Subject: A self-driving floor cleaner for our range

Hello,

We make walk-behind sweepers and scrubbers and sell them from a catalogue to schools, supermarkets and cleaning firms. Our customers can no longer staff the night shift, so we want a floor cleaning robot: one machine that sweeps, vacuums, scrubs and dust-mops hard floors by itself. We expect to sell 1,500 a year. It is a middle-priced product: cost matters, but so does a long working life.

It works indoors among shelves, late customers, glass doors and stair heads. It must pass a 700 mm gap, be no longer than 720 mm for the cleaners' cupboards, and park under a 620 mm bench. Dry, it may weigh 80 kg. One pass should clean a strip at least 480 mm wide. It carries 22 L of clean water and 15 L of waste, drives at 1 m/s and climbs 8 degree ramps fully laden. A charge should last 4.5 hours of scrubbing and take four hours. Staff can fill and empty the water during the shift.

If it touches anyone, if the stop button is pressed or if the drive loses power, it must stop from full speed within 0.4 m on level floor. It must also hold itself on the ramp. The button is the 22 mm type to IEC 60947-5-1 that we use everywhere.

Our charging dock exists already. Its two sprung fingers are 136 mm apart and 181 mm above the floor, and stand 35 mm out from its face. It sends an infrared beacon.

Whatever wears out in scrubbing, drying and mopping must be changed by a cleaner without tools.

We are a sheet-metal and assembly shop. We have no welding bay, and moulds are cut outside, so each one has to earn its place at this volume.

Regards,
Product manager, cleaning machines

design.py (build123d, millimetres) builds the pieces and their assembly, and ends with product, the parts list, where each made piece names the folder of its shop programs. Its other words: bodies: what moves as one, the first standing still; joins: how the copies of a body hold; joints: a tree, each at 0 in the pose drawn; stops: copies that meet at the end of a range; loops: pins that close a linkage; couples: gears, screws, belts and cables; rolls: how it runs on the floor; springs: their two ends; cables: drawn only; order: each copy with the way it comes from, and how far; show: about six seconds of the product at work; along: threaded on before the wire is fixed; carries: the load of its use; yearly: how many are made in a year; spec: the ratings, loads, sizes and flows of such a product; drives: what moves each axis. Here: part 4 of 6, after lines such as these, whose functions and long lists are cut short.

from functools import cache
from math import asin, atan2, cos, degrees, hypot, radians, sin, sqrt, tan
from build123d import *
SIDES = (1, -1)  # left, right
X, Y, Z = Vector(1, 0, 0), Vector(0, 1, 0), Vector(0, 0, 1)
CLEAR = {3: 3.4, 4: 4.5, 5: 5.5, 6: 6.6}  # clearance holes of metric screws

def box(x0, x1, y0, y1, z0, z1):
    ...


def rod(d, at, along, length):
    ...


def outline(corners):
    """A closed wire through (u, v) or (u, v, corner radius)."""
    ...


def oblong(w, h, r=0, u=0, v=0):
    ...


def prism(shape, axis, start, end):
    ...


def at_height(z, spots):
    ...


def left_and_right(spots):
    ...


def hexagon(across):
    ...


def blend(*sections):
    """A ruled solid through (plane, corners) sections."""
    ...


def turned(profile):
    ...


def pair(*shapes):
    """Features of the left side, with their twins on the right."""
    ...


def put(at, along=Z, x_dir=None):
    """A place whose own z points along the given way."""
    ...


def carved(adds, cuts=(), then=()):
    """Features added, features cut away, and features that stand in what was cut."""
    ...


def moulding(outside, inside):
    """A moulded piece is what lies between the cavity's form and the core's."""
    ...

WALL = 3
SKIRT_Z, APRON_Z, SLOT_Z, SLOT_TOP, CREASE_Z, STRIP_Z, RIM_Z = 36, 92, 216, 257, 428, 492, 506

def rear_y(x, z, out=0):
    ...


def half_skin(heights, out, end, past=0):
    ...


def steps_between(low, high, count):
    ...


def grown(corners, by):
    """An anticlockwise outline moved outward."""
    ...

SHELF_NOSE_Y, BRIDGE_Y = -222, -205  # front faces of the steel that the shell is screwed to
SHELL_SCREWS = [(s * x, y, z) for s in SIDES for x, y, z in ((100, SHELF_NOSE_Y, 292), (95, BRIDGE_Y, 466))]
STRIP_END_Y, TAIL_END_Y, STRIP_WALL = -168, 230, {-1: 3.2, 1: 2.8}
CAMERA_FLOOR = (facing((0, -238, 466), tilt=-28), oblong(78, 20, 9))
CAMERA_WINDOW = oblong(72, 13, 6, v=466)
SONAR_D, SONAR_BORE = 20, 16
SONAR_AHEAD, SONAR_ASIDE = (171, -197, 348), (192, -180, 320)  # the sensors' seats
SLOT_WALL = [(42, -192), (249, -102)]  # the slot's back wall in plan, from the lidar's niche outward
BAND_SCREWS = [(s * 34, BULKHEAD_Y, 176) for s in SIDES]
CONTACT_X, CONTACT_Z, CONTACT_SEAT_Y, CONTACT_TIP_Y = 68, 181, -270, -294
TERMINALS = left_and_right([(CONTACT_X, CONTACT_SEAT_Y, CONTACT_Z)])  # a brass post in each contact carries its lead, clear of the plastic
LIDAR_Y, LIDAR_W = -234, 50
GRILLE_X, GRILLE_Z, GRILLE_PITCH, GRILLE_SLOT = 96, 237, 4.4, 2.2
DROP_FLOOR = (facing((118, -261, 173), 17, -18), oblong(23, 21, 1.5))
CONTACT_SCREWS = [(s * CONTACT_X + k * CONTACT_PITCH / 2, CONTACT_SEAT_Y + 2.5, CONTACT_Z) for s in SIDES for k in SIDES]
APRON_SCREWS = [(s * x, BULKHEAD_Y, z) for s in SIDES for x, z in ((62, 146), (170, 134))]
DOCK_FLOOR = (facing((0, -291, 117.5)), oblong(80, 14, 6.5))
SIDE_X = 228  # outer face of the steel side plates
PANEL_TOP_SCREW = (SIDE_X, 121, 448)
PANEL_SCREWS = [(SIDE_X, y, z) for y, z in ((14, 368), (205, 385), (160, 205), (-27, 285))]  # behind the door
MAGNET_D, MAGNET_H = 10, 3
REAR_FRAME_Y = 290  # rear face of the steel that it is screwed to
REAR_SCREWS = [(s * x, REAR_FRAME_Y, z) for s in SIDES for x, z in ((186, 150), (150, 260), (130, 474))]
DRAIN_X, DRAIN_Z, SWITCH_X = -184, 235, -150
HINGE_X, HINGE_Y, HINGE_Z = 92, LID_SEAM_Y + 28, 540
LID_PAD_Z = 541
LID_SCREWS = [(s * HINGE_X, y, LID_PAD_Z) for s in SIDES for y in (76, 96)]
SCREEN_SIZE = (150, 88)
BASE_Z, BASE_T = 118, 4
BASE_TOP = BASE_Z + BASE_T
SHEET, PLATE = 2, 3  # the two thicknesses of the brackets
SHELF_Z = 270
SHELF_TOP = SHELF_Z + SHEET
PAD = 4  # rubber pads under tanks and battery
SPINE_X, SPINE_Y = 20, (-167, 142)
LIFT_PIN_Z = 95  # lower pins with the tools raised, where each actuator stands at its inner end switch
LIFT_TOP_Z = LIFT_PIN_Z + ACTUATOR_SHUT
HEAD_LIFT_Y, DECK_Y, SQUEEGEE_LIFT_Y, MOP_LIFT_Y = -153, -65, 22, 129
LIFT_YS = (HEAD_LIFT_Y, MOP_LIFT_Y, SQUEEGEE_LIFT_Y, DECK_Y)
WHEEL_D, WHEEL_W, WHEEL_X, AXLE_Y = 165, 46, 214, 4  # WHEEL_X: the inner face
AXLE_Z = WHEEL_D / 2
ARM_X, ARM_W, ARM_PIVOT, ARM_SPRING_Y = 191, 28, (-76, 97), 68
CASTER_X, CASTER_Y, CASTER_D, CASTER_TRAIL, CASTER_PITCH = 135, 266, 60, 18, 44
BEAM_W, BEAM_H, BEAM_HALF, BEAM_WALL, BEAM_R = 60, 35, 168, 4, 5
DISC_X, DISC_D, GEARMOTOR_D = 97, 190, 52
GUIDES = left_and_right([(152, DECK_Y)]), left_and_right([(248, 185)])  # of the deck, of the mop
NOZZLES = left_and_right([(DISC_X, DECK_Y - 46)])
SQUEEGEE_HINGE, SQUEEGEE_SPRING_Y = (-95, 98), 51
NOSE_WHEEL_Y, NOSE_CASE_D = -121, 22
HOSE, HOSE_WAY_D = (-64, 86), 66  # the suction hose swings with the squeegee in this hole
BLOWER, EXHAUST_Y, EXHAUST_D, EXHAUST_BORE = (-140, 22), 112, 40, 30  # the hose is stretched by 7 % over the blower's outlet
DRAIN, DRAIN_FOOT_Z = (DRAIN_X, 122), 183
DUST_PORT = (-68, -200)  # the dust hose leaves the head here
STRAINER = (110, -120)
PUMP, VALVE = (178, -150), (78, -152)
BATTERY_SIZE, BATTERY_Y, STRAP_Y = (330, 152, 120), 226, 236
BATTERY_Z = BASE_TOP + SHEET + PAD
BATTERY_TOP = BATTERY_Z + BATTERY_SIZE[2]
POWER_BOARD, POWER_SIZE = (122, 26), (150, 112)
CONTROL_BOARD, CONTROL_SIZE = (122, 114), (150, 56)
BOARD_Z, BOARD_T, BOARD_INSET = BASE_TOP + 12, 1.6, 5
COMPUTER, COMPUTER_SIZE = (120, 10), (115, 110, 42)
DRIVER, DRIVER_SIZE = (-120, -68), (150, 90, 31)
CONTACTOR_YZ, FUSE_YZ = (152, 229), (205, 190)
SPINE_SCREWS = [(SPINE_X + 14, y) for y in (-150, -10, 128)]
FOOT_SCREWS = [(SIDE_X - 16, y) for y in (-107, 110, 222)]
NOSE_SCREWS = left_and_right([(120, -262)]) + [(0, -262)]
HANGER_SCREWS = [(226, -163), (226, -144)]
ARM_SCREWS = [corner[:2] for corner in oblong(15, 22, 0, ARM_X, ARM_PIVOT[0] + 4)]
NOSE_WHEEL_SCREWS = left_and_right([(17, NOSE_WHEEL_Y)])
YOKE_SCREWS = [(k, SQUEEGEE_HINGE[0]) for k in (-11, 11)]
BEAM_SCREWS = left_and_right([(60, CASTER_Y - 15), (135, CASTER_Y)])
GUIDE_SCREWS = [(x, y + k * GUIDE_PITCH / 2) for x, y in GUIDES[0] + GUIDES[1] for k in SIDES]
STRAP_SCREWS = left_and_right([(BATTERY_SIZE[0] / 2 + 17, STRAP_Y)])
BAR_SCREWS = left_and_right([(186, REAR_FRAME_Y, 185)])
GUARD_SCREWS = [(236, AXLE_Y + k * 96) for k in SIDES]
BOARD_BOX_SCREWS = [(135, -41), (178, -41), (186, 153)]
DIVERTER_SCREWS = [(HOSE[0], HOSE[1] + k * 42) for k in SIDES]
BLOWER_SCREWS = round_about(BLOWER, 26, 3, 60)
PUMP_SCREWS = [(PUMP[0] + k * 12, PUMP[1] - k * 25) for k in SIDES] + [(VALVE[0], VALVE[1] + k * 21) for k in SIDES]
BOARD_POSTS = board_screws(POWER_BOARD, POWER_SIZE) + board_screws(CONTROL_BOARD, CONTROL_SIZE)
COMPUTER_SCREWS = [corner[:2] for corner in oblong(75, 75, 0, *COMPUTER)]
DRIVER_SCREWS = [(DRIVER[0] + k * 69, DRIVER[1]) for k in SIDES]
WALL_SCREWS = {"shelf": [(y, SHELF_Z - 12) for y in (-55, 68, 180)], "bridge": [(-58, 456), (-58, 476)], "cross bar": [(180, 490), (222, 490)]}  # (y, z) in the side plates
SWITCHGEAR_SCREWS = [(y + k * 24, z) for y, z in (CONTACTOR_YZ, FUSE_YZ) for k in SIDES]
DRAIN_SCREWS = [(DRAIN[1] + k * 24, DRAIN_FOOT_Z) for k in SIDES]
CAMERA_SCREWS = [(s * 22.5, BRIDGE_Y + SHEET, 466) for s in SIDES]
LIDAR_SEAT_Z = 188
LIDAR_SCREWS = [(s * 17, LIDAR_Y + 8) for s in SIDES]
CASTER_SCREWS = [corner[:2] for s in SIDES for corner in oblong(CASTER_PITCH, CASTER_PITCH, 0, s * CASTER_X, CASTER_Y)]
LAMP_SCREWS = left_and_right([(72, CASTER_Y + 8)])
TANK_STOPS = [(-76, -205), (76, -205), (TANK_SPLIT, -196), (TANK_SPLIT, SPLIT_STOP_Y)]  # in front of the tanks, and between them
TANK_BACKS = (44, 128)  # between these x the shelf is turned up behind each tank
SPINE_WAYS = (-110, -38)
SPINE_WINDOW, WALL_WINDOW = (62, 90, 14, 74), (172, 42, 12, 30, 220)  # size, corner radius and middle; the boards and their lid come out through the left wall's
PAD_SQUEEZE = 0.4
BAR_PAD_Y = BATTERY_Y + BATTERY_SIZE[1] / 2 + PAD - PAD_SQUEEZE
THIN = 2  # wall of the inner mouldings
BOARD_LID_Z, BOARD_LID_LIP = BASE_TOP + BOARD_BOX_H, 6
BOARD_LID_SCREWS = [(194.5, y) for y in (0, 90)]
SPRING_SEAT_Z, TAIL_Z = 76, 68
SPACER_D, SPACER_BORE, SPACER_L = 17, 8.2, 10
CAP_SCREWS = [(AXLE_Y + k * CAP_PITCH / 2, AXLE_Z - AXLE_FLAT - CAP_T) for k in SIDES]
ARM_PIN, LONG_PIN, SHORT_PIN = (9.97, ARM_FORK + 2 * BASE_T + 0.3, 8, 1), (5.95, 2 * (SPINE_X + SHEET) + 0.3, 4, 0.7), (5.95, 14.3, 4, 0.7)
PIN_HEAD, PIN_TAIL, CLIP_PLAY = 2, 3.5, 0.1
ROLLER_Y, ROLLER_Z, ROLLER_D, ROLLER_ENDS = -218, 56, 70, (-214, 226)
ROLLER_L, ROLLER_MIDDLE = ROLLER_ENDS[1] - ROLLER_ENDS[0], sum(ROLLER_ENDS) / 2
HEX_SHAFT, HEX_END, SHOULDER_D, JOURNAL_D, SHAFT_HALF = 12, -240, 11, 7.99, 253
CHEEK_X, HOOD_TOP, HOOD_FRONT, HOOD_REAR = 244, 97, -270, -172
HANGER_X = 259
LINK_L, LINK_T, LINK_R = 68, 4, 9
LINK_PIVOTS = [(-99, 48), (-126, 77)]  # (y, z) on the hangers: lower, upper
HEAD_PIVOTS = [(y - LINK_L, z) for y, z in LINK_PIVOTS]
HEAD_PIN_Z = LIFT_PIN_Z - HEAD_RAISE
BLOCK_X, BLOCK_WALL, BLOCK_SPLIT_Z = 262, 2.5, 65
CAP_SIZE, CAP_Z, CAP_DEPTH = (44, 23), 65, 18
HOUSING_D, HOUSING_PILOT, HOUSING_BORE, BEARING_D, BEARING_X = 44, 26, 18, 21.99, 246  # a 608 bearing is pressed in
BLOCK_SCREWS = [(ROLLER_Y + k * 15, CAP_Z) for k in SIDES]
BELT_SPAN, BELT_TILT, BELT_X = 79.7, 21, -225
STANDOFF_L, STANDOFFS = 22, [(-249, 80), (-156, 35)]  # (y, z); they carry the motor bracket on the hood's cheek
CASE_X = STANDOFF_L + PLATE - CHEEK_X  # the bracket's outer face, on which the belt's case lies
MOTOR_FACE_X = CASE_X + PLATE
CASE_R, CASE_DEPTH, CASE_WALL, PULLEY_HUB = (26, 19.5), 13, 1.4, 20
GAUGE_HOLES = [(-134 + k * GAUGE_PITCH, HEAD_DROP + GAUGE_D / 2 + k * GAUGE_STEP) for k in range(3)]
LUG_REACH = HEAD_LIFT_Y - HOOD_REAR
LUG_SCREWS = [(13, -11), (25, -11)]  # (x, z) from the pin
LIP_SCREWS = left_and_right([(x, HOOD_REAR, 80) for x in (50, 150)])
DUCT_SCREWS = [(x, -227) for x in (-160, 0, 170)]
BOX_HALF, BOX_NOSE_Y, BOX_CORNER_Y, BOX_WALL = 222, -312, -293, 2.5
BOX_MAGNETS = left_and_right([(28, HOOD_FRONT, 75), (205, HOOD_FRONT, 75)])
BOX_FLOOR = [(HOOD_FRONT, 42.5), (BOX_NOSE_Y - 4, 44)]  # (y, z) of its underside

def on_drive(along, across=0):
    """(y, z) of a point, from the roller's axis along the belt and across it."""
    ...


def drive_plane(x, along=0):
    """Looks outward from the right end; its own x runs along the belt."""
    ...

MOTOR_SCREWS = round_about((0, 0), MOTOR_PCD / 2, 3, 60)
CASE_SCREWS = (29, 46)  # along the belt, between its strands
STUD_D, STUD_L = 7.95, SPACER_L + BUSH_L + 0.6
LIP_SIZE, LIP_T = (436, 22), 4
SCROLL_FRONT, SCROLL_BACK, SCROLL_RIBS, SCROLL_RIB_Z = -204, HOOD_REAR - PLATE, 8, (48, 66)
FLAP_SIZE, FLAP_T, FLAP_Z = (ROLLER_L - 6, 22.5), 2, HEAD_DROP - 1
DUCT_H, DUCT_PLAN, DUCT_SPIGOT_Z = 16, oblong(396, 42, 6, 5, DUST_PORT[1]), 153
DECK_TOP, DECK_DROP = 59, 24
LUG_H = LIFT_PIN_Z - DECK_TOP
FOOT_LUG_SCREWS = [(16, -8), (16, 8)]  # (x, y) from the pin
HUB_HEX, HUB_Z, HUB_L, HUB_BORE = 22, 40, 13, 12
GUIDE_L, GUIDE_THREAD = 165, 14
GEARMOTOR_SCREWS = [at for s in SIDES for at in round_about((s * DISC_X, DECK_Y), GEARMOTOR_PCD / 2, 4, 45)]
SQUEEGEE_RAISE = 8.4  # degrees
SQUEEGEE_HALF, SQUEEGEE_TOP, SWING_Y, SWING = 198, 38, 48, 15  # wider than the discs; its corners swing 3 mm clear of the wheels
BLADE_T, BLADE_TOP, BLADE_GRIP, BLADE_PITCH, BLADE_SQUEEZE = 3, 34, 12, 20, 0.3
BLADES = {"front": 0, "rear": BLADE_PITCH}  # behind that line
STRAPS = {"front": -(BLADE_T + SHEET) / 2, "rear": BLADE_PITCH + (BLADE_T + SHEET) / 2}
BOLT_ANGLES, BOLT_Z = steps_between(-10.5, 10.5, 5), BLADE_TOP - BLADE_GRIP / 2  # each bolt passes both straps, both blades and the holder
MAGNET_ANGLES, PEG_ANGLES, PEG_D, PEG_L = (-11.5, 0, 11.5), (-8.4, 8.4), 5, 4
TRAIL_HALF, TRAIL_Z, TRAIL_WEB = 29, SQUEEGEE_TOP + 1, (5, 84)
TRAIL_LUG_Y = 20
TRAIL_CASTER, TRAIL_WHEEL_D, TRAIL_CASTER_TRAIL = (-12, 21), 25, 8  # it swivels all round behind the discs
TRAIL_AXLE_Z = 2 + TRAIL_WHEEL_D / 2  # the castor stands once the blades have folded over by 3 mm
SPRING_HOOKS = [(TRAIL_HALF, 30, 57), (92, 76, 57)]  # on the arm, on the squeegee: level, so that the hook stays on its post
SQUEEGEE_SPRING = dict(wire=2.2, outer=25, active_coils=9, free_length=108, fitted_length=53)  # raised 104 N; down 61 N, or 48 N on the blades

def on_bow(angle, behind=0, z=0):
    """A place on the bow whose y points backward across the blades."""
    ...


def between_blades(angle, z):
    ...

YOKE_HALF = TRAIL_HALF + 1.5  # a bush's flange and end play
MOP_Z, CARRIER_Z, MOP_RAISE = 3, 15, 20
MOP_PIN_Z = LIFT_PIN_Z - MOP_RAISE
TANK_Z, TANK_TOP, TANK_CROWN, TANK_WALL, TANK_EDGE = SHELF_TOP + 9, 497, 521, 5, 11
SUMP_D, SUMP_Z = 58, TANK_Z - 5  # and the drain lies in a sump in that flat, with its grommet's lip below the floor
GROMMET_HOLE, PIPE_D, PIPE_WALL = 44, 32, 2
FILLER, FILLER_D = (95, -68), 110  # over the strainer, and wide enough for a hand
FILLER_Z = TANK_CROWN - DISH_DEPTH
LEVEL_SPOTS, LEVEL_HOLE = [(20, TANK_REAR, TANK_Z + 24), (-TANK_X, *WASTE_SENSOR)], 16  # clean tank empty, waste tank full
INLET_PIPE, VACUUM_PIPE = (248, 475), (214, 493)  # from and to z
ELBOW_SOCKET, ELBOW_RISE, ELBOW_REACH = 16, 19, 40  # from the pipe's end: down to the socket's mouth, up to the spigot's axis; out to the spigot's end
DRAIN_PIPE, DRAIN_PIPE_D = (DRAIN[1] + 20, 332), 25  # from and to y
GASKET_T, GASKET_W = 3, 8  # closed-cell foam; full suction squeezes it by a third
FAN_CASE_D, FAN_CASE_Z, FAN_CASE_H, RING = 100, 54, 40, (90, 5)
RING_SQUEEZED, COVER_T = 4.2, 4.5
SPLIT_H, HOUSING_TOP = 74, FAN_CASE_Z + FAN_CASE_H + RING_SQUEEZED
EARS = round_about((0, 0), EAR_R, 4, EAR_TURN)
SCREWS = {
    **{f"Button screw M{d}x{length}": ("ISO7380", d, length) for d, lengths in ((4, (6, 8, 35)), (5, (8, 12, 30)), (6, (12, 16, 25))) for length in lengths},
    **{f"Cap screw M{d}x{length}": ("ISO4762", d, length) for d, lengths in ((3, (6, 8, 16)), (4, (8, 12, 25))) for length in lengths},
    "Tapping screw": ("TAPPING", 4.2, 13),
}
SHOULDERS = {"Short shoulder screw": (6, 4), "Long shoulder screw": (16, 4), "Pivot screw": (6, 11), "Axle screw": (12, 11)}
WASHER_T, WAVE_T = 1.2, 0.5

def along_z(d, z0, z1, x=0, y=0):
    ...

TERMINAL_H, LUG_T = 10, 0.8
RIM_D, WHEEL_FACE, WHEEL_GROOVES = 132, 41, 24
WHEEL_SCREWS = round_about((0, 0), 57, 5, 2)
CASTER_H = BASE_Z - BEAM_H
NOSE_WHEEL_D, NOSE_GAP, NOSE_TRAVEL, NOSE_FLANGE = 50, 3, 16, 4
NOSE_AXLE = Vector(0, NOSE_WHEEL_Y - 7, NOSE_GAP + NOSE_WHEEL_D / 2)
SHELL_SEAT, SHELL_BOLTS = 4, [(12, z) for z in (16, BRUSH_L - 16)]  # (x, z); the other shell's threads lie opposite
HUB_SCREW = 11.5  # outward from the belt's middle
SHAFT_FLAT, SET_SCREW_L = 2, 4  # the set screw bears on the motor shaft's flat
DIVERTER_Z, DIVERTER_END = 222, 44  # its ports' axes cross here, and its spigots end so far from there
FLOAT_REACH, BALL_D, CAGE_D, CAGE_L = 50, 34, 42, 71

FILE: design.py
def make_drain_valve():
    """Screwed to the right wall, with its inlet up through the tank's floor and its outlet to the rear. Drawn shut."""
    wall, top, z = SHEET - SIDE_X - DRAIN_X, SUMP_Z + TANK_WALL + 1.5, DRAIN_FOOT_Z
    body = [prism(oblong(58, 26, 5, 0, z), "X", wall, wall + 8), prism(oblong(44, 38, 5, 0, z), "X", wall + 8, 18), along_z(38, z + 18, DRAIN_Z + 22), along_z(PIPE_D, DRAIN_Z, top), rod(31, (0, 0, DRAIN_Z), Y, 36)]
    ways = [along_z(PIPE_D - 6, DRAIN_Z + 13, top), rod(DRAIN_PIPE_D - 2 * PIPE_WALL, (0, 13, DRAIN_Z), Y, 10), rod(DRAIN_PIPE_D + 0.08, (0, DRAIN_PIPE[0] - DRAIN[1], DRAIN_Z), Y, 20)]
    return carved(body, [*ways, *(rod(4, (wall, k * 24, z), X, 8) for k in SIDES)])


def make_pump():
    """Its inlet takes the strainer's 8 mm tube, its outlet the 5 mm tube."""
    body = [prism(oblong(36, 62, 4), "Z", 0, 3), prism(oblong(36, 34, 6), "Z", 3, 44), along_z(28, 44, 84), *(rod(d, (-17, k * 9, 24), -X, 11) for k, d in zip(SIDES, (8.4, 6)))]
    return carved(body, [*(along_z(CLEAR[4], 0, 3, x - PUMP[0], y - PUMP[1]) for x, y in PUMP_SCREWS[:2]), *(rod(d, (0, k * 9, 24), -X, 30) for k, d in zip(SIDES, (5.6, 3.5))), rod(3.5, (0, -9, 24), Y, 18)])


def make_water_valve():
    body = [prism(oblong(26, 52, 4), "Z", 0, 3), prism(oblong(26, 30, 3), "Z", 3, 33), along_z(24, 33, 60), rod(6, (12, 0, 24), X, 11), *(rod(6, (-12, k * 8, 24), -X, 9) for k in SIDES)]
    return carved(body, [*(along_z(CLEAR[4], 0, 3, 0, k * 21) for k in SIDES), rod(3.5, (0, 0, 24), X, 25), *(rod(3.5, (0, k * 8, 24), -X, 25) for k in SIDES), rod(3.5, (0, -8, 24), Y, 16)])


# ---------------------------------------------------------------- bought units: electrics and sensors
def make_battery():
    length, width, height = BATTERY_SIZE
    return carved([prism(oblong(length, width, 8), "Z", 0, height), box(length / 2 - 1, length / 2 + 8, 34, 56, 8, 44)])


def make_computer():
    length, width, height = COMPUTER_SIZE
    fins = [box(x - 2, x + 2, -width, width, -height, 6 - height) for x in range(-48, 49, 8)]
    return carved([prism(oblong(length, width, 6), "Z", -height, 0)], [*fins, *(along_z(4, -8, 0, x - COMPUTER[0], y - COMPUTER[1]) for x, y in COMPUTER_SCREWS)])


def make_wheel_driver():
    length, width, height = DRIVER_SIZE
    return carved([prism(oblong(length, width, 3), "Z", 0, 3), prism(oblong(length - 26, width, 2), "Z", 3, height)], [along_z(CLEAR[4], 0, 3, x - DRIVER[0]) for x, _ in DRIVER_SCREWS])


def switchgear(body):
    return carved([prism(oblong(58, 26, 5), "Z", 0, 8), *body], [along_z(4, 0, 8, k * 24) for k in SIDES])


def make_contactor():
    """Its studs lie under a rubber cap."""
    return switchgear([along_z(38, 0, 30), prism(oblong(34, 20, 6), "Z", 30, 42)])


def make_fuse():
    """Link and studs lie under the holder's cover."""
    return switchgear([prism(oblong(42, 24, 3), "Z", 8, 28)])


LIDAR_BODY_TOP, LIDAR_TOP = 238, 251


def make_lidar():
    body = blend((Plane.XY.offset(LIDAR_SEAT_Z), oblong(LIDAR_W, LIDAR_W, 12)), (Plane.XY.offset(SLOT_Z), oblong(LIDAR_W, LIDAR_W, 12)), (Plane.XY.offset(LIDAR_BODY_TOP), oblong(LIDAR_W - 1.5, LIDAR_W - 1.5, 14)))
    head = turned([(0, LIDAR_BODY_TOP), (22.5, LIDAR_BODY_TOP), (22.5, LIDAR_TOP - 3), (19.5, LIDAR_TOP), (0, LIDAR_TOP)])
    return carved([body, head], [along_z(3, LIDAR_SEAT_Z, LIDAR_SEAT_Z + 6, x, y - LIDAR_Y) for x, y in LIDAR_SCREWS])


def make_camera():
    nose = prism(grown(CAMERA_WINDOW, -0.4), "Y", -250, BRIDGE_Y - 19) - Solid.extrude(Face(CAMERA_FLOOR[0] * outline(oblong(100, 60))), CAMERA_FLOOR[0].z_dir * 30)
    return carved([prism(oblong(90, 25, 12, 0, 466), "Y", BRIDGE_Y - 20, BRIDGE_Y), nose], [rod(3, (x, BRIDGE_Y, z), -Y, 6) for x, _, z in CAMERA_SCREWS])


HORN_D, HORN_PITCH, HORN_DEPTH = 13, 14, 3.4


def make_sonar():
    """Sender and receiver lie behind two horns, side by side in its oblong face; the sleeve is pushed into a bore."""
    r, face, middle = SONAR_BORE / 2, HORN_DEPTH + 0.6, 6
    sleeve = turned([(0, -20), (r - 1, -20), (r - 0.5, -9), (r + 0.7, -5.5), (r + 0.25, -5), (r + 0.25, 0), (0, 0)])
    horn = turned([(0, face - HORN_DEPTH), (2, face - HORN_DEPTH), (HORN_D / 2, face), (0, face)])
    return carved([sleeve, prism(oblong(SONAR_D + 11, SONAR_D - 1, 9.4, middle), "Z", 0, face)], [horn.translate((middle + k * HORN_PITCH / 2, 0, 0)) for k in SIDES])


def sensor_socket():
    return box(-5, 5, -2.4, 2.4, -3, 0)


def make_drop_sensor():
    return carved([prism(oblong(21.6, 19.6, 1.5), "Z", 0, 3.5), sensor_socket()])


def make_dock_sensor():
    return carved([prism(grown(DOCK_FLOOR[1], -0.4), "Z", 0, 5), sensor_socket()])


def make_speaker():
    return carved([prism(oblong(62, 34, 12), "Z", 0, 5), along_z(24, 5, 16)], [prism(oblong(56, 28, 10), "Z", 0, 2.5)])


def led_strip(end):
    heights, out = steps_between(STRIP_Z + 3, RIM_Z - 3, 2), -STRIP_WALL[end] - 0.04
    reach = box(-300, 300, (STRIP_END_Y if end < 0 else TAIL_END_Y) + end * 12, end * 400, 0, 600)
    return moulding(half_skin(heights, out, end) & reach, half_skin(steps_between(STRIP_Z + 2, RIM_Z - 2, 2), out - 1.8, end, 4))


def make_front_leds():
    return led_strip(-1)


def make_tail_leds():
    return led_strip(1)


def make_screen():
    return carved([prism(oblong(*SCREEN_SIZE, 3), "Z", 0, 5)], [prism(oblong(SCREEN_SIZE[0] - 12, SCREEN_SIZE[1] - 12, 1), "Z", 4.7, 5)])


def make_stop_button():
    return carved([turned([(0, -42), (10, -42), (10, -14), (11, -14), (11, 0), (14.5, 0), (14.5, 5), (9, 6), (9, 13), (18, 14), (18, 20, 4), (0, 23)])])


def make_button_nut():
    return carved([prism(hexagon(27), "Z", 0, 4)], [along_z(22, 0, 4)])


def make_main_switch():
    return carved([turned([(0, -28), (10, -28), (10, -14), (11, -14), (11, 0), (12.5, 0), (12, 2), (8.5, 2), (8.5, 1.2), (0, 1.2)])])


def make_level_sensor():
    return carved([turned([(0, -20), (5, -15), (5, -9), (LEVEL_HOLE / 2, -9), (LEVEL_HOLE / 2 + 1, -TANK_WALL - 0.5), (LEVEL_HOLE / 2 + 0.4, -TANK_WALL), (LEVEL_HOLE / 2 + 0.4, 0), (11, 0), (11, 3), (7, 4), (7, 14), (0, 14)])])


NECK_R, NECK_T = 33.5, 4


def make_hinge_post():
    """The hinge's axis runs along x through the origin."""
    foot = RIM_Z - HINGE_Z
    post = [(7, foot), (17, foot), (6, 6, 6), (-8, 6, 6)]
    return carved([box(-14, 14, 7, 30, foot, foot + 3), *pair(prism(post, "X", 5.1, 10)), rod(6, (-9, 0, 0), X, 18)], [along_z(CLEAR[4], foot, foot + 3, k * 8, 24) for k in SIDES])


def make_hinge_neck():
    pad = LID_PAD_Z - HINGE_Z
    bow_ = (rod(2 * (NECK_R + NECK_T), (-5, 0, 0), X, 10) - rod(2 * NECK_R, (-5, 0, 0), X, 10)) & box(-5, 5, -40, 2, -40, pad)
    leaf = box(-7, 7, LID_SCREWS[0][1] - HINGE_Y - 8, -NECK_R - 0.5, pad - 3, pad)
    return carved([rod(12, (-5, 0, 0), X, 10), box(-5, 5, -2, 2, -NECK_R - 2, 0), bow_, leaf], [rod(6, (-6, 0, 0), X, 12), *(along_z(CLEAR[4], pad - 3, pad, 0, y - HINGE_Y) for _, y, _ in LID_SCREWS[:2])])


# ---------------------------------------------------------------- where each copy stands, what it moves with, and the order of assembly
PLACES, BODIES, JOINS = {}, {"chassis": []}, []
HOME = Location()
SIDE_NAMES = {1: "left", -1: "right"}


def fit(piece, places=HOME, body="chassis"):
    """Enters copies of a piece, and gives their names."""
    names = []
    for place in places if isinstance(places, list) else [places]:
        PLACES.setdefault(piece, []).append(place)
        names.append(f"{piece}-{len(PLACES[piece])}")
    BODIES.setdefault(body, []).extend(names)
    return names


def join(names, other, how):
    JOINS.extend([name, other, how] for name in names)
    return names


def first(names):
    return {"put": names}


def come(names, way, travel):
    return {"put": names, "from": [round(v, 4) for v in way], "travel": travel}


def by_way(step, *moves):
    """A step that goes round corners; the moves lead from its place outward."""
    return {"put": step["put"], "path": [[round(v, 1) for v in move] for move in moves]}


def aside(name, steps, way, travel):
    """A group that is built on the bench and then fitted."""
    return [{"group": name, "steps": steps}, come(["@" + name], way, travel)]


def screw(piece, spots, way, body="chassis", frame=HOME):
    """Screws whose heads bear at the spots and look along way."""
    places = [frame * put(at, way) for at in spots]
    length = SCREWS[piece][2] if piece in SCREWS else sum(SHOULDERS[piece])
    return come(fit(piece, places, body), Plane(places[0]).z_dir, length + 3)


def pivot(piece, at, way, body="chassis", frame=HOME):
    """A shoulder screw whose shoulder seats on a plate at the spot."""
    return screw(piece, [Vector(at) + way * SHOULDERS[piece][0]], way, body, frame)


def lock(d, at, way, body, frame=HOME):
    """A lock nut on the end of a pivot's screw, behind the plate that it is screwed into."""
    place = frame * put(at, way)
    return come(fit(f"Lock nut M{d}", place, body), Plane(place).z_dir, 12)


def clinch(sheet, spots, way, d=4, body="chassis"):
    """Self-clinching nuts, pressed into the face of a sheet that looks along way."""
    return come(join(fit(f"Clinch nut M{d}", [put(at, way) for at in spots], body), sheet[0], "press"), way, 5)


def edging(piece, sheet, spots, way):
    """Grommets or edging, pushed in from the face that looks along way; the spots lie on the other face."""
    return come(join(fit(piece, [put(at, way, Y) for at in spots]), sheet[0], "press"), way, 8)


def wall_nuts(sheet, what):
    return [clinch(sheet, [(s * (SIDE_X - 2 * SHEET), *at) for at in WALL_SCREWS[what]], X * -s) for s in SIDES]


def rear_nuts(sheet, low, high):
    return clinch(sheet, [Vector(at) - Y * SHEET for at in REAR_SCREWS if low < at[2] < high], -Y)


def pin(piece, sizes, head, way, body, clip_way):
    """A clevis pin and its clip."""
    _, grip, groove, t = sizes
    clip = put(Vector(head) - way * (grip + t + CLIP_PLAY / 2), way, -clip_way)
    return [come(fit(piece, put(head, way), body), way, grip + PIN_TAIL + 1), come(fit(f"Clip {groove}", clip, body), clip_way, 12)]


def turn_about_x(y, z, angle):
    return Pos(0, y, z) * Rot(angle, 0, 0) * Pos(0, -y, -z)


def caster_steps():
    steps = [first(fit("Caster beam", Pos(0, CASTER_Y, BASE_Z - BEAM_H / 2)))]
    for s, side in SIDE_NAMES.items():
        place = Pos(s * CASTER_X, CASTER_Y, 0)
        steps.append(come(fit("Caster plate", place) + fit("Caster fork", place, f"{side} caster") + fit("Caster wheel", place * put((0, CASTER_TRAIL, CASTER_D / 2), X), f"{side} caster wheel"), -Z, 20))
    steps += [screw("Button screw M5x8", at_height(CASTER_H - 2.5, CASTER_SCREWS), -Z), come(fit("UV lamp", Pos(0, LAMP_SCREWS[0][1], CASTER_H)), -Z, 20), screw("Button screw M4x8", at_height(CASTER_H - 3, LAMP_SCREWS), -Z)]
    return [*aside("casters", steps, -Z, 30), come(fit("Battery tray", Pos(0, BATTERY_Y, BASE_TOP)), Z, 45), screw("Button screw M5x12", at_height(BASE_TOP + SHEET, BEAM_SCREWS), Z)]


def nose_wheel_steps():
    place = Pos(0, NOSE_WHEEL_Y, 0)
    unit = fit("Nose case", place) + fit("Nose plunger", place, "nose plunger") + fit("Nose wheel", put(NOSE_AXLE, X), "nose wheel")
    return [come(unit, -Z, 180), screw("Button screw M5x8", at_height(BASE_Z - NOSE_FLANGE, NOSE_WHEEL_SCREWS), -Z)]


def spring_guide(x, y):
    """Centres a spring under the base plate."""
    return [come(fit("Spacer", put((x, y, BASE_Z), -Z)), -Z, 15), screw("Button screw M6x16", [(x, y, BASE_Z - SPACER_L)], -Z)]


def wheel_steps(s):
    side, x, out = SIDE_NAMES[s], s * ARM_X, X * s
    arm, wheel, hub = f"{side} arm", f"{side} wheel", put((s * WHEEL_X, AXLE_Y, AXLE_Z), out, -Z)
    steps = [first(name := fit("Wheel arm", Pos(x, 0, 0), arm))]
    steps += [come(join(fit("Arm bush", put((x + k * (ARM_W / 2 + 1), *ARM_PIVOT), X * -k), arm), name[0], "press"), X * k, 15) for k in SIDES]
    steps += [come(fit("Arm bracket", Pos(x, *ARM_PIVOT)), Z, 45), *pin("Arm pin", ARM_PIN, (x + s * (ARM_PIN[1] - 0.3) / 2, *ARM_PIVOT), out, "chassis", -Z)]
    motor = [first(fit("Hub stator", hub, arm) + fit("Hub rotor", hub, wheel) + fit("Tyre", hub, wheel)), screw("Button screw M4x8", at_height(WHEEL_FACE, WHEEL_SCREWS), Z, wheel, hub)]
    steps += aside(f"{side} hub motor", motor, out, 55)
    steps += [come(fit("Axle cap", Pos(x, AXLE_Y, CAP_SCREWS[0][1]), arm), -Z, 25), screw("Button screw M6x25", [(x, *at) for at in CAP_SCREWS], -Z, arm)]
    steps.append(come(fit("Axle nut", put((x - s * ARM_W / 2, AXLE_Y, AXLE_Z), -out, Y), arm), -out, 15))
    steps += [come(fit("Spacer", Pos(x, ARM_SPRING_Y, SPRING_SEAT_Z), arm), Z, 15), screw("Button screw M6x16", [(x, ARM_SPRING_Y, SPRING_SEAT_Z + SPACER_L)], Z, arm), come(fit("Wheel spring", Pos(x, ARM_SPRING_Y, SPRING_SEAT_Z)), Z, 20)]
    return [*spring_guide(x, ARM_SPRING_Y), *aside(f"{side} wheel unit", steps, -Z, 70), screw("Button screw M5x8", [(s * u, y, BASE_TOP) for u, y in ARM_SCREWS], Z)]


RAISED = turn_about_x(*SQUEEGEE_HINGE, SQUEEGEE_RAISE)
SQUEEGEE_PIN = (RAISED * Pos(0, TRAIL_LUG_Y, TRAIL_Z + PLATE + LUG_H)).position
CENTRING_ENDS = [[(RAISED * Pos(s * x, y, z)).position for x, y, z in SPRING_HOOKS] for s in SIDES]
TRAIL_AXLE = RAISED * put((TRAIL_CASTER[0], TRAIL_CASTER[1] + TRAIL_CASTER_TRAIL, TRAIL_AXLE_Z), X)
SQUEEGEE_SEATS = (RAISED * Pos(0, SWING_Y, TRAIL_Z + PLATE)).position, Vector(0, SQUEEGEE_SPRING_Y, BASE_Z)
LIFTS = {  # the actuators' upper and lower pins
    tool: (Vector(0, y, LIFT_TOP_Z), Vector(lower))
    for tool, y, lower in zip(("head", "mop", "squeegee", "deck"), LIFT_YS, ((0, HEAD_LIFT_Y, HEAD_PIN_Z), (0, MOP_LIFT_Y, MOP_PIN_Z), SQUEEGEE_PIN, (0, DECK_Y, LIFT_PIN_Z)))
}


def actuator_steps(tool):
    """The actuator is pinned to its tool on the bench."""
    upper, lower = LIFTS[tool]
    up = (upper - lower).normalized()
    unit = fit("Actuator case", put(upper, up, X), f"{tool} actuator") + fit("Actuator rod", put(lower, up, X), f"{tool} rod")
    return [come(unit, up, 80), *pin("Short pin", SHORT_PIN, lower + X * 7, X, f"{tool} rod", -Y if tool == "mop" else Y)]


def hang_steps(tool):
    """Once the tool is in, its actuator is pinned between the spines."""
    long, clip = pin("Long pin", LONG_PIN, LIFTS[tool][0] + X * (SPINE_X + SHEET), X, "chassis", Z)
    return [by_way(long, *([X * 50, Y * 40, X * 24] if tool == "head" else [X * 74]), Z * 280), clip]


def squeegee_steps():
    arm, body, up = "squeegee arm", "squeegee", Plane(RAISED).z_dir
    magnets = lambda z, on, way: come(join(fit("Magnet", [RAISED * Pos(between_blades(angle, z - MAGNET_H)) for angle in MAGNET_ANGLES], body), on, "glue"), way, 8)
    cassette = [first(holder := fit("Blade holder", RAISED, body)), lower := magnets(BLADE_TOP, holder[0], up)]
    cassette += [come(fit(f"{which.title()} {piece}", RAISED, body), -up, 40) for piece in ("blade", "strap") for which in BLADES]
    for angle in BOLT_ANGLES:
        frame = RAISED * on_bow(angle, 0, BOLT_Z)
        cassette.append(screw("Button screw M4x35", [(0, STRAPS["front"] - SHEET / 2, 0)], -Y, body, frame))
        cassette.append(come(fit("Knurled nut", frame * put((0, STRAPS["rear"] + SHEET / 2, 0), Y), body), Plane(frame).y_dir, 12))
    blade = [first(name := fit("Squeegee body", RAISED, body)), come(join(fit("Bush", RAISED * put((0, SWING_Y, TRAIL_Z), -Z), body), name[0], "press"), up, 8), upper := magnets(BLADE_TOP + MAGNET_H, name[0], -up)]
    for below, above in zip(lower["put"], upper["put"]):
        join([below], above, "magnet")
    steps = [first(fit("Squeegee arm", RAISED, arm)), come(fit("Foot lug", RAISED * Pos(0, TRAIL_LUG_Y, TRAIL_Z + PLATE + LUG_H), arm), up, 50)]
    steps.append(screw("Button screw M4x8", [(x, TRAIL_LUG_Y + y, TRAIL_Z + 2 * PLATE) for x, y in FOOT_LUG_SCREWS], Z, arm, RAISED))
    place = RAISED * Pos(*TRAIL_CASTER, TRAIL_Z)
    steps += [come(fit("Trail stem", place, arm) + fit("Trail fork", place, "trail caster") + fit("Trail wheel", TRAIL_AXLE, "trail wheel"), -up, 20), lock(6, (*TRAIL_CASTER, TRAIL_Z + PLATE), Z, arm, RAISED)]
    steps += [*aside("squeegee top", blade, -up, 30), pivot("Pivot screw", (0, SWING_Y, TRAIL_Z), -Z, arm, RAISED), come(fit("Spring nut", RAISED * Pos(0, SWING_Y, TRAIL_Z + PLATE), arm), up, 15)]
    steps += [come(fit("Centring spring", put(a + (b - a).normalized() * 1.5, b - a), arm), Z, 20) for a, b in CENTRING_ENDS]
    hanger = [first(name := fit("Squeegee yoke", Pos(0, *SQUEEGEE_HINGE))), *(come(join(fit("Bush", put((s * (YOKE_HALF - 1), *SQUEEGEE_HINGE), X * s)), name[0], "press"), X * -s, 8) for s in SIDES)]
    steps += aside("yoke", hanger, Z, 45)
    for s in SIDES:
        steps += [pivot("Pivot screw", (s * TRAIL_HALF, *SQUEEGEE_HINGE), X * s, arm), lock(6, (s * (TRAIL_HALF - PLATE), *SQUEEGEE_HINGE), X * -s, arm)]
    low, high = SQUEEGEE_SEATS
    along = (high - low).normalized()
    steps += [come(fit("Squeegee spring", put((low + high - along * SQUEEGEE_SPRING["fitted_length"]) / 2, along)), up, 40), *actuator_steps("squeegee")]
    return [*spring_guide(0, SQUEEGEE_SPRING_Y), *aside("squeegee unit", steps, -Z, 180), screw("Button screw M5x8", at_height(BASE_TOP, YOKE_SCREWS), Z), *hang_steps("squeegee"), *aside("blade cassette", cassette, -up, 70)]


def deck_steps():
    under = DECK_TOP - PLATE
    steps = [first(fit("Deck plate", HOME, "deck")), come(fit("Foot lug", Pos(0, DECK_Y, LIFT_PIN_Z), "deck"), Z, 15), screw("Button screw M4x8", [(x, DECK_Y + y, DECK_TOP + PLATE) for x, y in FOOT_LUG_SCREWS], Z, "deck")]
    steps += [come(fit("Guide rod", [Pos(*at, DECK_TOP) for at in GUIDES[0]], "deck"), Z, 15), screw("Button screw M6x12", at_height(under, GUIDES[0]), -Z, "deck")]
    steps += [come(fit("Nozzle", [Pos(*at, DECK_TOP) for at in NOZZLES], "deck"), Z, 8), come(fit("Deck spring", [Pos(*at, DECK_TOP) for at in GUIDES[0]], "deck"), Z, GUIDE_L + 2)]
    steps += [come(fit("Gearmotor", Pos(s * DISC_X, DECK_Y, DECK_TOP), "deck") + fit("Gearmotor shaft", Pos(s * DISC_X, DECK_Y, DECK_TOP), f"{side} disc"), Z, 25) for s, side in SIDE_NAMES.items()]
    steps.append(screw("Button screw M5x8", at_height(under, GEARMOTOR_SCREWS), -Z, "deck"))
    for s, side in SIDE_NAMES.items():
        body, place = f"{side} disc", Pos(s * DISC_X, DECK_Y, HUB_Z)
        steps += [come(hub := fit("Disc hub", place, body), -Z, 16), come(fit("Washer", place * Pos(0, 0, -WASHER_T), body), -Z, 5), screw("Button screw M5x12", [(0, 0, -WASHER_T)], -Z, body, place)]
        steps.append(come(join(fit("Scrub disc", place, body), hub[0], "magnet"), -Z, 16))
    return [*aside("scrub deck", steps + actuator_steps("deck"), -Z, 250), *hang_steps("deck")]


def mop_steps():
    steps = [first(name := fit("Mop carrier", HOME, "mop")), clinch(name, [(-x, MOP_LIFT_Y + LUG_REACH + SHEET, MOP_PIN_Z + z) for x, z in LUG_SCREWS], Y, body="mop")]
    steps += [come(fit("Guide rod", [Pos(*at, CARRIER_Z + SHEET) for at in GUIDES[1]], "mop"), Z, 15), screw("Button screw M6x12", at_height(CARRIER_Z, GUIDES[1]), -Z, "mop")]
    steps += [come(fit("Wall lug", Pos(0, MOP_LIFT_Y, MOP_PIN_Z) * Rot(0, 0, 180), "mop"), -Y, 15), screw("Button screw M4x8", [(-x, MOP_LIFT_Y + LUG_REACH - PLATE, MOP_PIN_Z + z) for x, z in LUG_SCREWS], -Y, "mop")]
    steps.append(come(join(fit("Mop cloth", HOME, "mop"), name[0], "glue"), -Z, 25))  # only its hook tape is stuck on: the cloth peels off that for washing
    return [*aside("mop unit", steps + actuator_steps("mop"), -Z, 250), *hang_steps("mop")]


def speaker_place(s):
    (x0, y0), (x1, y1) = SLOT_WALL
    along = Vector(x1 - x0, y1 - y0).normalized()
    back = Z.cross(along)
    at = Vector(x0, y0, GRILLE_Z) + along * ((GRILLE_X - x0) / along.X + 1.3) + back * WALL
    return put((s * at.X, at.Y, at.Z), (s * back.X, back.Y, 0), (s * along.X, along.Y, 0))


def sensor_place(floor, s):
    plane = floor[0]
    return put((s * plane.origin.X, plane.origin.Y, plane.origin.Z), (s * plane.z_dir.X, plane.z_dir.Y, plane.z_dir.Z), (s * plane.x_dir.X, plane.x_dir.Y, plane.x_dir.Z))


def stuck(piece, place, on, travel=20, how="glue"):
    """A piece that goes on along its own z."""
    return come(join(fit(piece, place), on, how), Plane(place).z_dir, travel)


def nose_steps():
    band = [first(name := fit("Lower front")), come(fit("Charging contact", [Pos(s * CONTACT_X, CONTACT_SEAT_Y, CONTACT_Z) for s in SIDES]), -Y, 15), screw("Cap screw M3x8", CONTACT_SCREWS, Y)]
    for at in TERMINALS:
        place = put(at, Y, Z)
        band += [come(fit(piece, place * Pos(0, 0, z)), Y, 10) for piece, z in (("Terminal post", 0), ("Cable lug", TERMINAL_H), ("Wave washer", TERMINAL_H + LUG_T))]
        band.append(screw("Button screw M4x6", [(0, 0, TERMINAL_H + LUG_T + WAVE_T)], Z, frame=place))
    band += [stuck("Speaker", speaker_place(s), name[0]) for s in SIDES]
    apron = [first(name := fit("Apron")), come(join(fit("Edge strip"), name[0], "glue"), -Y, 200), stuck("Dock sensor", DOCK_FLOOR[0].location, name[0]), *(stuck("Drop sensor", sensor_place(DROP_FLOOR, s), name[0]) for s in SIDES)]
    steps = [first(wall := fit("Bulkhead")), clinch(wall, at_height(BASE_TOP + SHEET, NOSE_SCREWS), Z), *aside("band", band, -Y, 200), screw("Tapping screw", [Vector(at) + Y * SHEET for at in BAND_SCREWS], Y)]
    steps += [come(fit("Lidar", Pos(0, LIDAR_Y, 0)), Z, 75), screw("Cap screw M3x6", at_height(LIDAR_SEAT_Z - SHEET, LIDAR_SCREWS), -Z)]
    steps += [*aside("apron unit", apron, -Y, 210), screw("Tapping screw", [Vector(at) + Y * SHEET for at in APRON_SCREWS], Y)]
    return [*aside("nose", steps, -Y, 200), screw("Button screw M4x8", at_height(BASE_Z, NOSE_SCREWS), -Z)]


def bushed_link(s, level):
    """The lower (0) or upper (1) link of one side."""
    name, x, flange_x, way = (("lower", HANGER_X - 1 - LINK_T, HANGER_X, X * -s), ("upper", CHEEK_X + 1, CHEEK_X, X * s))[level]
    body = f"{SIDE_NAMES[s]} {name} link"
    link = fit("Link", put((s * x, *LINK_PIVOTS[level]), X * s, -Y), body)
    bushes = join(fit("Bush", [put((s * flange_x, *spot), way) for spot in (LINK_PIVOTS[level], HEAD_PIVOTS[level])], body), link[0], "press")
    return aside(body + " unit", [first(link), come(bushes, -way, 8)], X * s, 15)


def upper_link_steps(s):
    return [*bushed_link(s, 1), pivot("Pivot screw", (s * CHEEK_X, *HEAD_PIVOTS[1]), X * s, "head"), lock(6, (s * (CHEEK_X - PLATE), *HEAD_PIVOTS[1]), X * -s, "head")]


def gauge_axle(s):
    return Vector(s * (CHEEK_X - PLATE - SHOULDERS["Axle screw"][0] / 2), *GAUGE_HOLES[0])


def gauge_steps(s):
    """Wheel and nut are offered up from below, and the axle goes through both, as when it is moved to the next hole."""
    wheel = come(fit("Gauge wheel", put(gauge_axle(s), X), f"{SIDE_NAMES[s]} gauge wheel"), -Z, 30)
    nut = come(fit("Lock nut M6", put((s * CHEEK_X, *GAUGE_HOLES[0]), X * s), "head"), -Z, 30)
    return [wheel, nut, pivot("Axle screw", (s * (CHEEK_X - PLATE), *GAUGE_HOLES[0]), X * -s, "head")]


def head_end_steps(s):
    """The roller's bearing and the end block of one side."""
    side, out = SIDE_NAMES[s], X * s
    at = lambda x, spot: (s * x, *spot)
    seat = put(at(BEARING_X, (ROLLER_Y, ROLLER_Z)), out)
    housing = [first(name := fit("Bearing housing", put(at(CHEEK_X, (ROLLER_Y, ROLLER_Z)), out, Y * s), "head")), come(join(fit("Bearing outer", seat, "head"), name[0], "press") + fit("Bearing inner", seat, "roller"), -out, 15)]
    steps = [*aside(f"{side} bearing", housing, out, 20), come(name := fit(f"{side.title()} end block", HOME, "head"), out, 25), screw("Cap screw M4x25", [at(BLOCK_X, spot) for spot in BLOCK_SCREWS], out, "head")]
    return [*steps, come(join(fit("Block cap", Pos(s * BLOCK_X, ROLLER_Y, CAP_Z) * Rot(0, 0, 90 - 90 * s), "head"), name[0], "press"), out, 10)]

def hanger_steps(s):
    """The lower link and the hanger of one side."""
    side, out = SIDE_NAMES[s], X * s
    at = lambda x, spot: (s * x, *spot)
    steps = [come(fit("Pivot stud", put(at(CHEEK_X, HEAD_PIVOTS[0]), out), "head"), out, 15), *bushed_link(s, 0)]
    steps += [come(fit("Pivot flag", put(at(CHEEK_X + STUD_L, HEAD_PIVOTS[0]), out, Y * s) * Rot(0, 0, 7 * s), "head"), out, 10), screw("Button screw M5x30", [at(CHEEK_X + STUD_L + PLATE, HEAD_PIVOTS[0])], out, "head"), lock(5, at(CHEEK_X - PLATE, HEAD_PIVOTS[0]), -out, "head")]
    steps += [come(fit("Spacer", put(at(HANGER_X, LINK_PIVOTS[1]), -out)), out, 15), come(fit(f"{side.title()} hanger"), out, 60)]
    return [*steps, pivot("Short shoulder screw", at(HANGER_X, LINK_PIVOTS[0]), -out), pivot("Long shoulder screw", at(HANGER_X, LINK_PIVOTS[1]), -out)]


def box_face(face):
    """The plane of the litter box's floor or roof, from its rear edge."""
    (y0, z0), (y1, z1) = face
    return Pos(0, y0, z0) * Rot(degrees(atan2(z0 - z1, y0 - y1)), 0, 0)


def roller_steps():
    """Shaft, brushes, belt drive and the scroll round them go into the hood as one."""
    axis = lambda x, s=1: put((x, ROLLER_Y, ROLLER_Z), X * s, -Y)
    motor, small, large = drive_plane(MOTOR_FACE_X, BELT_SPAN).location, drive_plane(BELT_X, BELT_SPAN), axis(BELT_X, -1)
    steps = [first(fit("Motor bracket", HOME, "head")), come(fit("Roller motor", motor, "head") + fit("Roller rotor", motor, "roller rotor"), X, 25), screw("Cap screw M3x6", at_height(PLATE, MOTOR_SCREWS), Z, "head", motor)]
    steps += [come(fit("Motor pulley", small.location, "roller rotor"), -X, 20), come(fit("Set screw", small.location * put((SHAFT_FLAT + SET_SCREW_L, 0, 0), X), "roller rotor"), small.x_dir, 10)]
    steps += [come(fit("Roller pulley", large, "roller"), -X, 20), {"put": fit("Belt", drive_plane(BELT_X).location, "head"), "in_place": "wound"}]  # an endless belt, laid over both pulleys and set by the motor's slots
    steps += [come(fit("Belt case", drive_plane(CASE_X).location, "head"), -X, 25), screw("Cap screw M3x16", [(CASE_X - CASE_DEPTH, *on_drive(along)) for along in CASE_SCREWS], -X, "head")]
    steps += [come(shaft := fit("Roller shaft", axis(0), "roller"), X, 45), come(fit("Set screw", large * put((0, HEX_SHAFT / 2 + SET_SCREW_L, HUB_SCREW), Y), "roller"), Plane(large).y_dir, 10)]
    for s, side in SIDE_NAMES.items():
        shells = [axis(ROLLER_MIDDLE, s) * Rot(0, 0, turn) for turn in (0, 180)]
        steps += [come(join(fit(f"{side.title()} brush", shell, "roller"), shaft[0], "clamp"), Plane(shell).y_dir, 40) for shell in shells]
        steps += [screw("Cap screw M4x12", [(x, SHELL_SEAT, z) for x, z in SHELL_BOLTS], Y, "roller", shell) for shell in shells]
    steps += [come(join(fit("Hair guard", axis(ROLLER_ENDS[1]), "roller"), shaft[0], "press"), X, 30), come(fit("Floor lip", HOME, "head"), X, ROLLER_L + 30)]
    steps.append(come(fit("Standoff", [put((CASE_X, *at), -X) for at in STANDOFFS], "head"), -X, 10))
    return [*aside("roller unit", steps, -Z, 90), screw("Button screw M4x8", [(-CHEEK_X, *at) for at in STANDOFFS], -X, "head"), screw("Tapping screw", LIP_SCREWS, Y, "head")]


def head_steps():
    steps = [first(hood := fit("Hood", HOME, "head")), *upper_link_steps(1), *upper_link_steps(-1), *hanger_steps(1), *hanger_steps(-1)]
    inside = lambda piece, place, way: by_way(first(join(fit(piece, place, "head"), hood[0], "glue")), way, -Z * 90)
    steps += [inside("Deflector", Pos(0, HOOD_FRONT + PLATE, HOOD_TOP - PLATE), Y * 3), *roller_steps(), inside("Floor flap", put((ROLLER_MIDDLE, SCROLL_BACK, FLAP_Z + FLAP_SIZE[1] / 2), -Y, X), -Y)]
    steps += [*gauge_steps(1), *gauge_steps(-1), come(duct := fit("Dust duct", HOME, "head"), Z, 15), screw("Button screw M4x6", at_height(HOOD_TOP + THIN, DUCT_SCREWS), Z, "head")]
    steps += [come(fit("Wall lug", Pos(0, HEAD_LIFT_Y, HEAD_PIN_Z), "head"), Y, 15), screw("Button screw M4x8", [(x, HOOD_REAR + PLATE, HEAD_PIN_Z + z) for x, z in LUG_SCREWS], Y, "head"), *head_end_steps(1), *head_end_steps(-1)]
    litter = [first(name := fit("Litter box", HOME, "head")), come(join(join(fit("Magnet", [put(at, -Y) for at in BOX_MAGNETS], "head"), name[0], "glue"), hood[0], "magnet"), Y, 8)]
    floor = Pos(0, 0, BOX_WALL) * box_face(BOX_FLOOR)
    litter.append(come(join(fit("Litter lip", floor * put((0, -1.5, LIP_SIZE[1] / 2), -Y, X), "head"), name[0], "glue"), Plane(floor).y_dir, 15))
    screws = [by_way(screw("Button screw M5x8", [(s * x, y, BASE_TOP) for x, y in HANGER_SCREWS], Z), Z * 14, X * -14 * s, Z * 45, Y * 75, Z * 340) for s in SIDES]
    hung = [*aside("head unit", steps + actuator_steps("head"), -Z, 250), *screws, *hang_steps("head")]
    elbow = first(join(fit("Pipe elbow", put((*DUST_PORT, DUCT_SPIGOT_Z), Z, Y), "head"), duct[0], "glue"))
    return [*hung, by_way(elbow, Z * (ELBOW_SOCKET + 1), Y * 70, Z * 120), *aside("litter", litter, -Y, 60)]


def spine_steps():
    middle = (BASE_TOP + SHELF_Z) / 2
    steps = []
    for s, side in SIDE_NAMES.items():
        spine = fit("Spine", Pos(s * SPINE_X, 0, middle) * Rot(0, 90 - 90 * s, 0))
        nuts = [clinch(spine, [(s * x, y, z) for x, y in SPINE_SCREWS], way, 5) for z, way in ((SHELF_Z - SHEET, -Z), (BASE_TOP + SHEET, Z))]
        linings = [edging("Sheet grommet", spine, [(s * SPINE_X, y, middle) for y in SPINE_WAYS], X * s), edging("Spine edging", spine, [(s * SPINE_X, SPINE_WINDOW[3], middle)], X * s)]
        steps += aside(f"{side} spine", [first(spine), *nuts, *linings], Z, 45)
    return [*steps, screw("Button screw M5x8", at_height(BASE_Z, left_and_right(SPINE_SCREWS)), -Z)]


def bushing_steps():
    """The bushings are slid over the hanging rods, and find their own places before they are screwed down."""
    return [come(fit("Linear bushing", [Pos(*at, BASE_TOP) * Rot(0, 0, 90) for at in GUIDES[0] + GUIDES[1]]), Z, 110), screw("Cap screw M4x12", at_height(BASE_TOP + 6, GUIDE_SCREWS), Z)]


def equipment_steps():
    blower = Pos(*BLOWER, BASE_TOP)
    suction = [first(name := fit("Blower", blower)), come(join(fit("Exhaust hose", blower), name[0], "press"), Y, 25)]
    steps = [come(fit("Board post", [Pos(*at, BASE_TOP) for at in BOARD_POSTS]), Z, 8), come(fit("Power board", Pos(*POWER_BOARD, BOARD_Z)) + fit("Control board", Pos(*CONTROL_BOARD, BOARD_Z)), Z, 150), screw("Cap screw M3x6", at_height(BOARD_Z + BOARD_T, BOARD_POSTS), Z)]
    steps += [come(fit("Board box"), Z, 150), screw("Button screw M4x6", at_height(BASE_TOP + THIN, BOARD_BOX_SCREWS), Z), by_way(first(fit("Board lid")), Z * 10, X * 4, Z * 70), screw("Tapping screw", at_height(BOARD_LID_Z + THIN, BOARD_LID_SCREWS), Z)]
    steps += [come(fit("Wheel guard", [Pos(0, AXLE_Y, BASE_TOP) * Rot(0, 0, 90 - 90 * s) for s in SIDES]), Z, 60), screw("Button screw M4x6", at_height(BASE_TOP + THIN, left_and_right(GUARD_SCREWS)), Z)]
    steps += [come(fit("Blower base", blower), Z, 160), screw("Button screw M4x8", at_height(BASE_TOP + WALL, BLOWER_SCREWS), Z), come(fit("O-ring", blower * Pos(0, 0, FAN_CASE_Z - RING_SQUEEZED / 2)), Z, 40), *aside("suction", suction, Z, 160)]
    cover = [first(name := fit("Blower cover", blower)), come(join(fit("Grommet", blower * put((0, 0, HOUSING_TOP + (COVER_T + TANK_WALL) / 2), -Z)), name[0], "press"), Z, 10)]
    steps += [come(fit("O-ring", blower * Pos(0, 0, HOUSING_TOP - RING_SQUEEZED / 2)), Z, 10), *aside("blower top", cover, Z, 40), screw("Tapping screw", at_height(SPLIT_H + WALL, EARS), Z, frame=blower)]
    steps.append(come(join(fit("Rubber pad", [Pos(s * 112, BATTERY_Y, BATTERY_Z - PAD) * Rot(0, 0, 90) for s in SIDES]), "Battery tray-1", "glue"), Z, 35))
    strap = [first(name := fit("Battery strap", Pos(0, STRAP_Y, 0))), come(join(fit("Rubber pad", Pos(0, STRAP_Y, BATTERY_TOP - PAD_SQUEEZE)), name[0], "glue"), -Z, 10)]
    return [*steps, *aside("strap", strap, Z, 135), screw("Button screw M5x8", at_height(BASE_TOP + SHEET, STRAP_SCREWS), Z)]


def battery_steps():
    """With the rear cover off, the battery is changed from behind."""
    bar = [first(name := fit("Battery bar")), come(join(fit("Rubber pad", [put((s * 100, BAR_PAD_Y, BAR_SCREWS[0][2]), -Y, X) for s in SIDES]), name[0], "glue"), -Y, 10)]
    return [come(fit("Battery", Pos(0, BATTERY_Y, BATTERY_Z)), Y, 190), *aside("battery bar", bar, Y, 45), screw("Button screw M4x8", [Vector(at) + Y * SHEET for at in BAR_SCREWS], Y)]


def wall_screws(what):
    """They end flush with their nuts."""
    return [screw("Button screw M4x6", [(s * SIDE_X, *at) for at in WALL_SCREWS[what]], X * s) for s in SIDES]


WALL_PADS = [(34, 371), (212, 320)]  # (y, z) of the foam pads beside the tanks


def foam_pads(on, spots, way):
    return come(join(fit("Tank pad", [put(at, way, Z) for at in spots]), on, "glue"), way, 10)


def wall_steps():
    steps = []
    for s, side in SIDE_NAMES.items():
        wall, x = fit(f"{side.title()} side plate"), s * (SIDE_X - SHEET)
        nuts = clinch(wall, [(x, *at[1:]) for at in (PANEL_TOP_SCREW, *PANEL_SCREWS)], X * -s)
        steps += aside(f"{side} wall", [first(wall), nuts, edging("Wall edging", wall, [(x, *WALL_WINDOW[3:])], X * s)], Z, 160)
    steps.append(screw("Button screw M5x8", at_height(BASE_TOP + SHEET, left_and_right(FOOT_SCREWS)), Z))
    steps += [by_way(first(fit(piece, put((SIDE_X - SHEET, *at), -X, Y))), -X * 5, Z * 330) for piece, at in (("Fuse", FUSE_YZ), ("Contactor", CONTACTOR_YZ))]
    drain = [first(name := fit("Drain valve", Pos(*DRAIN, 0))), come(join(fit("Drain pipe", put((DRAIN_X, DRAIN_PIPE[0], DRAIN_Z), Y)), name[0], "glue"), Y, 25)]
    group, way = aside("drain", drain, Z, 330)
    steps += [screw("Button screw M4x8", [(SIDE_X, *at) for at in SWITCHGEAR_SCREWS], X), group, by_way(way, Z * 180, X * 10, Z * 150)]
    return [*steps, screw("Button screw M4x8", [(-SIDE_X, *at) for at in DRAIN_SCREWS], -X)]


def frame_steps():
    shelf = [first(name := fit("Shelf")), *wall_nuts(name, "shelf"), rear_nuts(name, 200, 300), clinch(name, at_height(SHELF_TOP, DRIVER_SCREWS), Z), clinch(name, at_height(SHELF_Z, TANK_STOPS), -Z, 5)]
    shelf += [come(fit("Computer", Pos(*COMPUTER, SHELF_Z)), -Z, 15), screw("Button screw M4x8", at_height(SHELF_TOP, COMPUTER_SCREWS), Z)]
    shelf += [come(fit("Wheel driver", put((*DRIVER, SHELF_Z), -Z, X)), -Z, 15), screw("Button screw M4x8", at_height(SHELF_Z - 3, DRIVER_SCREWS), -Z)]
    shelf += [come(fit("Diverter", Pos(*HOSE, DIVERTER_Z)), -Z, 15), screw("Button screw M4x8", at_height(SHELF_TOP, DIVERTER_SCREWS), Z)]
    tray = [come(fit("Drip tray"), Z, 250), come(fit("Tank stop", [Pos(*at, SHELF_TOP + THIN) for at in TANK_STOPS]), Z, 10), foam_pads(name[0], left_and_right([(sum(TANK_BACKS) / 2, REAR_FRAME_Y - SHEET, 306)]), -Y)]
    pads = [foam_pads(f"{side.title()} side plate-1", [(s * (SIDE_X - SHEET), *at) for at in WALL_PADS], X * -s) for s, side in SIDE_NAMES.items()]
    bridge = [first(name := fit("Bridge")), *wall_nuts(name, "bridge"), come(fit("Camera"), -Y, 15), screw("Cap screw M3x6", CAMERA_SCREWS, Y)]
    return [*aside("shelf unit", shelf, Z, 290), screw("Button screw M5x8", at_height(SHELF_TOP, left_and_right(SPINE_SCREWS)), Z), *wall_screws("shelf"), *tray, *pads, *aside("bridge unit", bridge, Z, 70), *wall_screws("bridge")]


def light_steps(strip, leds, cover, way):
    steps = [first(name := fit(strip)), come(join(fit(leds), name[0], "glue"), way, 20)]
    join(name, cover, "glue")
    return aside(strip.lower(), steps, Z, 30)


def front_shell_steps():
    steps = [first(name := fit("Front shell")), *light_steps("Light strip", "Front LEDs", name[0], Y)]
    steps += [stuck("Sonar", put((s * at[0], *at[1:]), *ways), name[0], 25, "press") for s in SIDES for at, *ways in ((SONAR_AHEAD, -Y, X * -s), (SONAR_ASIDE, X * s, Y))]
    return [*aside("front", steps, -Y, 340), by_way(screw("Tapping screw", [Vector(at) + Y * SHEET for at in SHELL_SCREWS], Y), Y * 60, Z * 240)]


FLOAT_TURN = -30
FLOAT_HEAD = Pos(*BLOWER, VACUUM_PIPE[1]) * Rot(0, 0, FLOAT_TURN)


def tank_steps():
    clean = [first(tank := fit("Clean tank")), come(seal := join(fit("Grommet", Pos(*STRAINER, TANK_Z)), tank[0], "press"), -Z, 10), come(join(fit("Strainer", Pos(*STRAINER, TANK_Z)), seal[0], "press"), -Z, 32)]
    clean += [stuck("Level sensor", put(LEVEL_SPOTS[0], Y), tank[0], 25, "press"), stuck("Filler cap", Pos(*FILLER, FILLER_Z), tank[0], 20, "press")]
    waste = [first(tank := fit("Waste tank")), by_way(first(elbow := fit("Pipe elbow", put((*HOSE, INLET_PIPE[1]), Z, -X))), (-40, -20, 0), Z * 70)]
    tubes = []
    for piece, at, ends in (("Inlet pipe", HOSE, INLET_PIPE), ("Vacuum pipe", BLOWER, VACUUM_PIPE)):
        waste += [come(seal := join(fit("Grommet", Pos(*at, TANK_Z)), tank[0], "press"), -Z, 10), come(tube := join(fit(piece, Pos(*at, ends[0])), seal[0], "press"), -Z, 230)]
        tubes += tube
    join(elbow, tubes[0], "glue")
    waste.append(by_way(first(join(fit("Debris basket"), elbow[0], "press")), -X * 15, -Y * 21, Z * 100))
    at_cage = FLOAT_HEAD * Pos(FLOAT_REACH, 0, 0)
    float_ = [first(join(cage := fit("Float cage", FLOAT_HEAD), tubes[1], "press") + fit("Float ball", at_cage * Pos(0, 0, BALL_D / 2 + 3 - CAGE_L))), come(join(fit("Air filter", at_cage), cage[0], "press"), -Z, 75)]
    waste += [*aside("float", float_, Z, 120), come(seal := join(fit("Grommet", Pos(*DRAIN, SUMP_Z)), tank[0], "press"), -Z, 10), stuck("Level sensor", put(LEVEL_SPOTS[1], -X), tank[0], 25, "press")]
    join(seal, "Drain valve-1", "press")
    cover = [first(name := fit("Tank cover", Pos(0, 0, TANK_CROWN + GASKET_T))), come(gasket := join(fit("Cover gasket", Pos(0, 0, TANK_CROWN)), name[0], "glue"), -Z, 24)]
    join(gasket, tank[0], "rests")  # the suction draws it tight
    join(["Clean tank-1", "Waste tank-1"], "Drip tray-1", "rests")
    return [*aside("clean water", clean, Z, 280), *aside("waste water", waste, Z, 300), *aside("hatch", cover, Z, 25)]


def on_rear(x, z):
    return put((x, rear_y(x, z) + 0.7, z), Y, X * x)
